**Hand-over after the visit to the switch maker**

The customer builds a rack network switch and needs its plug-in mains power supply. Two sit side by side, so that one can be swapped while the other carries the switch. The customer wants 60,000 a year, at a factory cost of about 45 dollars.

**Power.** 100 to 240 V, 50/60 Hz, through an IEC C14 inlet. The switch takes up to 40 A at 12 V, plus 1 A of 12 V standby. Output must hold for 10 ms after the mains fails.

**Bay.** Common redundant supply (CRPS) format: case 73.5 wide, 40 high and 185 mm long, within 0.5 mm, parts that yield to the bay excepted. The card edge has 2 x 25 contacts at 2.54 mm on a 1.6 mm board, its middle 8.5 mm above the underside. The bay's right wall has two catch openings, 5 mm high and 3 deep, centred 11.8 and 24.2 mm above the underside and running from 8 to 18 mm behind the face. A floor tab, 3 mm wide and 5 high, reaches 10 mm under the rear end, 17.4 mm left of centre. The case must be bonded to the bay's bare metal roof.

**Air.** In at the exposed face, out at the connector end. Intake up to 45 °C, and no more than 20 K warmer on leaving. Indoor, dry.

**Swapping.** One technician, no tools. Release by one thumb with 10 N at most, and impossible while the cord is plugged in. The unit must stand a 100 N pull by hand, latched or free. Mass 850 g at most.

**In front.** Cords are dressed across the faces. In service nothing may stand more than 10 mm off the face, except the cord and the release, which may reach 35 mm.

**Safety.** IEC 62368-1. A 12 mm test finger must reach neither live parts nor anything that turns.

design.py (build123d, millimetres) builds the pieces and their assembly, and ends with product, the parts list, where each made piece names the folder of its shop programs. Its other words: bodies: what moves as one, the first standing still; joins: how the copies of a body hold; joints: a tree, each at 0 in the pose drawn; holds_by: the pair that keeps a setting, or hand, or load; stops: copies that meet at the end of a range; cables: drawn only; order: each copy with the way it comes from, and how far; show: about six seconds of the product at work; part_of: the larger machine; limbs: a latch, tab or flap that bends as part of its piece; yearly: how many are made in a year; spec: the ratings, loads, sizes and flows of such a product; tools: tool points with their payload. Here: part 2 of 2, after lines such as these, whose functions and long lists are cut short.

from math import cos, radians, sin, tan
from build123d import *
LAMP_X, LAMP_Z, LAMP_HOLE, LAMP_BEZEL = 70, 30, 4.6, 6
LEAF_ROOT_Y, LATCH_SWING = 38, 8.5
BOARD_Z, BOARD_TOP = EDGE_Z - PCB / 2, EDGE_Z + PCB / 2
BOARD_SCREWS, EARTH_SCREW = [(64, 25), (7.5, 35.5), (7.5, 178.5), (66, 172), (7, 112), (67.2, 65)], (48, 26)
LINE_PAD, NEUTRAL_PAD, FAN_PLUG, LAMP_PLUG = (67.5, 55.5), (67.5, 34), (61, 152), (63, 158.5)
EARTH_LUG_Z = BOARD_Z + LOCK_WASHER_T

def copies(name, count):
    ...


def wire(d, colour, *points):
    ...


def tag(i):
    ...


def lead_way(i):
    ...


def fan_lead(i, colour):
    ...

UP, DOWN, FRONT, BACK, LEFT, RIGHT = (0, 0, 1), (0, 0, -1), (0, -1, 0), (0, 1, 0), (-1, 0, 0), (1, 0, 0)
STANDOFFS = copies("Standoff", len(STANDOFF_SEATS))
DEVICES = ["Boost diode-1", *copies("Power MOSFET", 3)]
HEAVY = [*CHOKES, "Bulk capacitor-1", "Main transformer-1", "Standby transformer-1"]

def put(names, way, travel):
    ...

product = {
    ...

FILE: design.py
    "cables": [
        # The inlet's tags are soldered and sleeved, and the earth wire is green and yellow; drawn as plain wires
        wire(2.2, "blue", tag(0), ((*NEUTRAL_PAD, BOARD_TOP), DOWN)),
        wire(2.2, "brown", tag(1), ((60, 29, 24), UP), ((65, 42, 29), BACK), ((*LINE_PAD, BOARD_TOP), DOWN)),
        wire(2.2, "green", tag(2), ((EARTH_SCREW[0] - 4.6, EARTH_SCREW[1], EARTH_LUG_Z + 6), DOWN)),
        # Fan and lamp leads cross the mains side in a sleeve of 0.4 wall, glued along the capacitor, and end in plugs; drawn bare
        *[fan_lead(i, colour) for i, colour in enumerate(["black", "orange", "red", "#2456c8"])],
        *[wire(0.9, colour, ((LAMP_X - 1 + 2 * i, 8, LAMP_Z), BACK), *lead_way(4 + i),
               ((LAMP_PLUG[0] + 2 * i, LAMP_PLUG[1], BOARD_TOP + 6), DOWN)) for i, colour in enumerate(["white", "grey"])],
    ],

    "order": [
        {"put": ["Tray-1"]},
        put("Fan guard-1", FRONT, 12),
        put(STANDOFFS, UP, 40),
        put(["Fan-1", "Impeller-1"], UP, 45),
        put(copies("Fan screw", 4), FRONT, 15),
        {"group": "handle", "steps": [{"put": ["Handle bail-1"]}, put("Handle grip-1", UP, 15)]},  # moulded on
        put("@handle", FRONT, 15), put(copies("Wave washer", 2), FRONT, 10),
        put("Pivot rivet-1", LEFT, 6), put("Pivot rivet-2", RIGHT, 6),
        put(["Inlet-1", "Inlet pin-1", "Inlet pin-2", "Inlet earth pin-1"], FRONT, 60),
        {"group": "latch", "steps": [{"put": ["Latch leaf-1"]}, put("Thumb tab-1", FRONT, 25)]},  # moulded on
        {"put": ["@latch"], "path": [[-3.9, 0, 0], [0, 0, -2.35], [0, -60, 0]]},
        put(copies("Latch rivet", 2), RIGHT, 10),
        put("Liner-1", UP, 40),
        {"group": "boards", "steps": [
            {"put": ["Main board-1"]},
            {"group": "bridge", "steps": [{"put": ["Bridge heat sink-1"]}, put("Bridge rectifier-1", RIGHT, 10), put("Device screw-1", RIGHT, 12)]},
            put("@bridge", UP, 10),
            {"group": "switches", "steps": [{"put": ["Switch heat sink-1"]}, put(DEVICES, RIGHT, 10), put(copies("Device screw", 5)[1:], RIGHT, 12)]},
            put("@switches", UP, 10),
            put(copies("Sink screw", 4), DOWN, 10),
            put("Capacitor pad-1", UP, 35), put(HEAVY, UP, 35),
            {"group": "card", "steps": [{"put": ["Control board-1"]}, put("Pin header-1", LEFT, 6)]},
            put("@card", UP, 35)]},
        put("@boards", UP, 45),
        put(copies("Board screw", len(BOARD_SCREWS)), UP, 40),
        put("Toothed washer-1", UP, 40), put("Earth lug-1", UP, 40), put("Earth screw-1", UP, 40),
        put("Lamp holder-1", FRONT, 10), put("Status LED-1", BACK, 8),
        {"group": "lid", "steps": [{"put": ["Cover-1"]}, put("Earthing spring-1", DOWN, 10), put("Top liner-1", DOWN, 35),
                                  put("Support label-1", UP, 10)]},
        put("@lid", UP, 40),
        put(copies("Cover screw", 4)[:2], LEFT, 8), put(copies("Cover screw", 4)[2:], RIGHT, 8),
    ],
    "show": [
        {"light": True, "move": {"fan": 1800}, "seconds": 2, "steady": True},
        {"light": False, "move": {"handle": 90}, "seconds": 1.2},
        {"move": {"latch": LATCH_SWING}, "seconds": 0.8},
        {"move": {"latch": 0}, "seconds": 0.6},
        {"move": {"handle": 0}, "seconds": 1.2},
    ],
    "spec": {
        "size": [74, 226, 41], "grams": 771, "watts": 550,
        "volts": 230,  # 100 to 240
        "mates": [["Tray-1", "CRPS"], ["Inlet-1", "C14"], ["Fan-1", "fan 40"]],
        "swap": {"pull": FRONT, "grip": "Handle grip-1", "release": "latch", "tools": False, "undo": []},
        "air": {"in": FRONT, "watts": 50, "rise": 15},
        "loads": [{"on": "Handle grip-1", "newtons": 100, "way": FRONT}],
    },
}
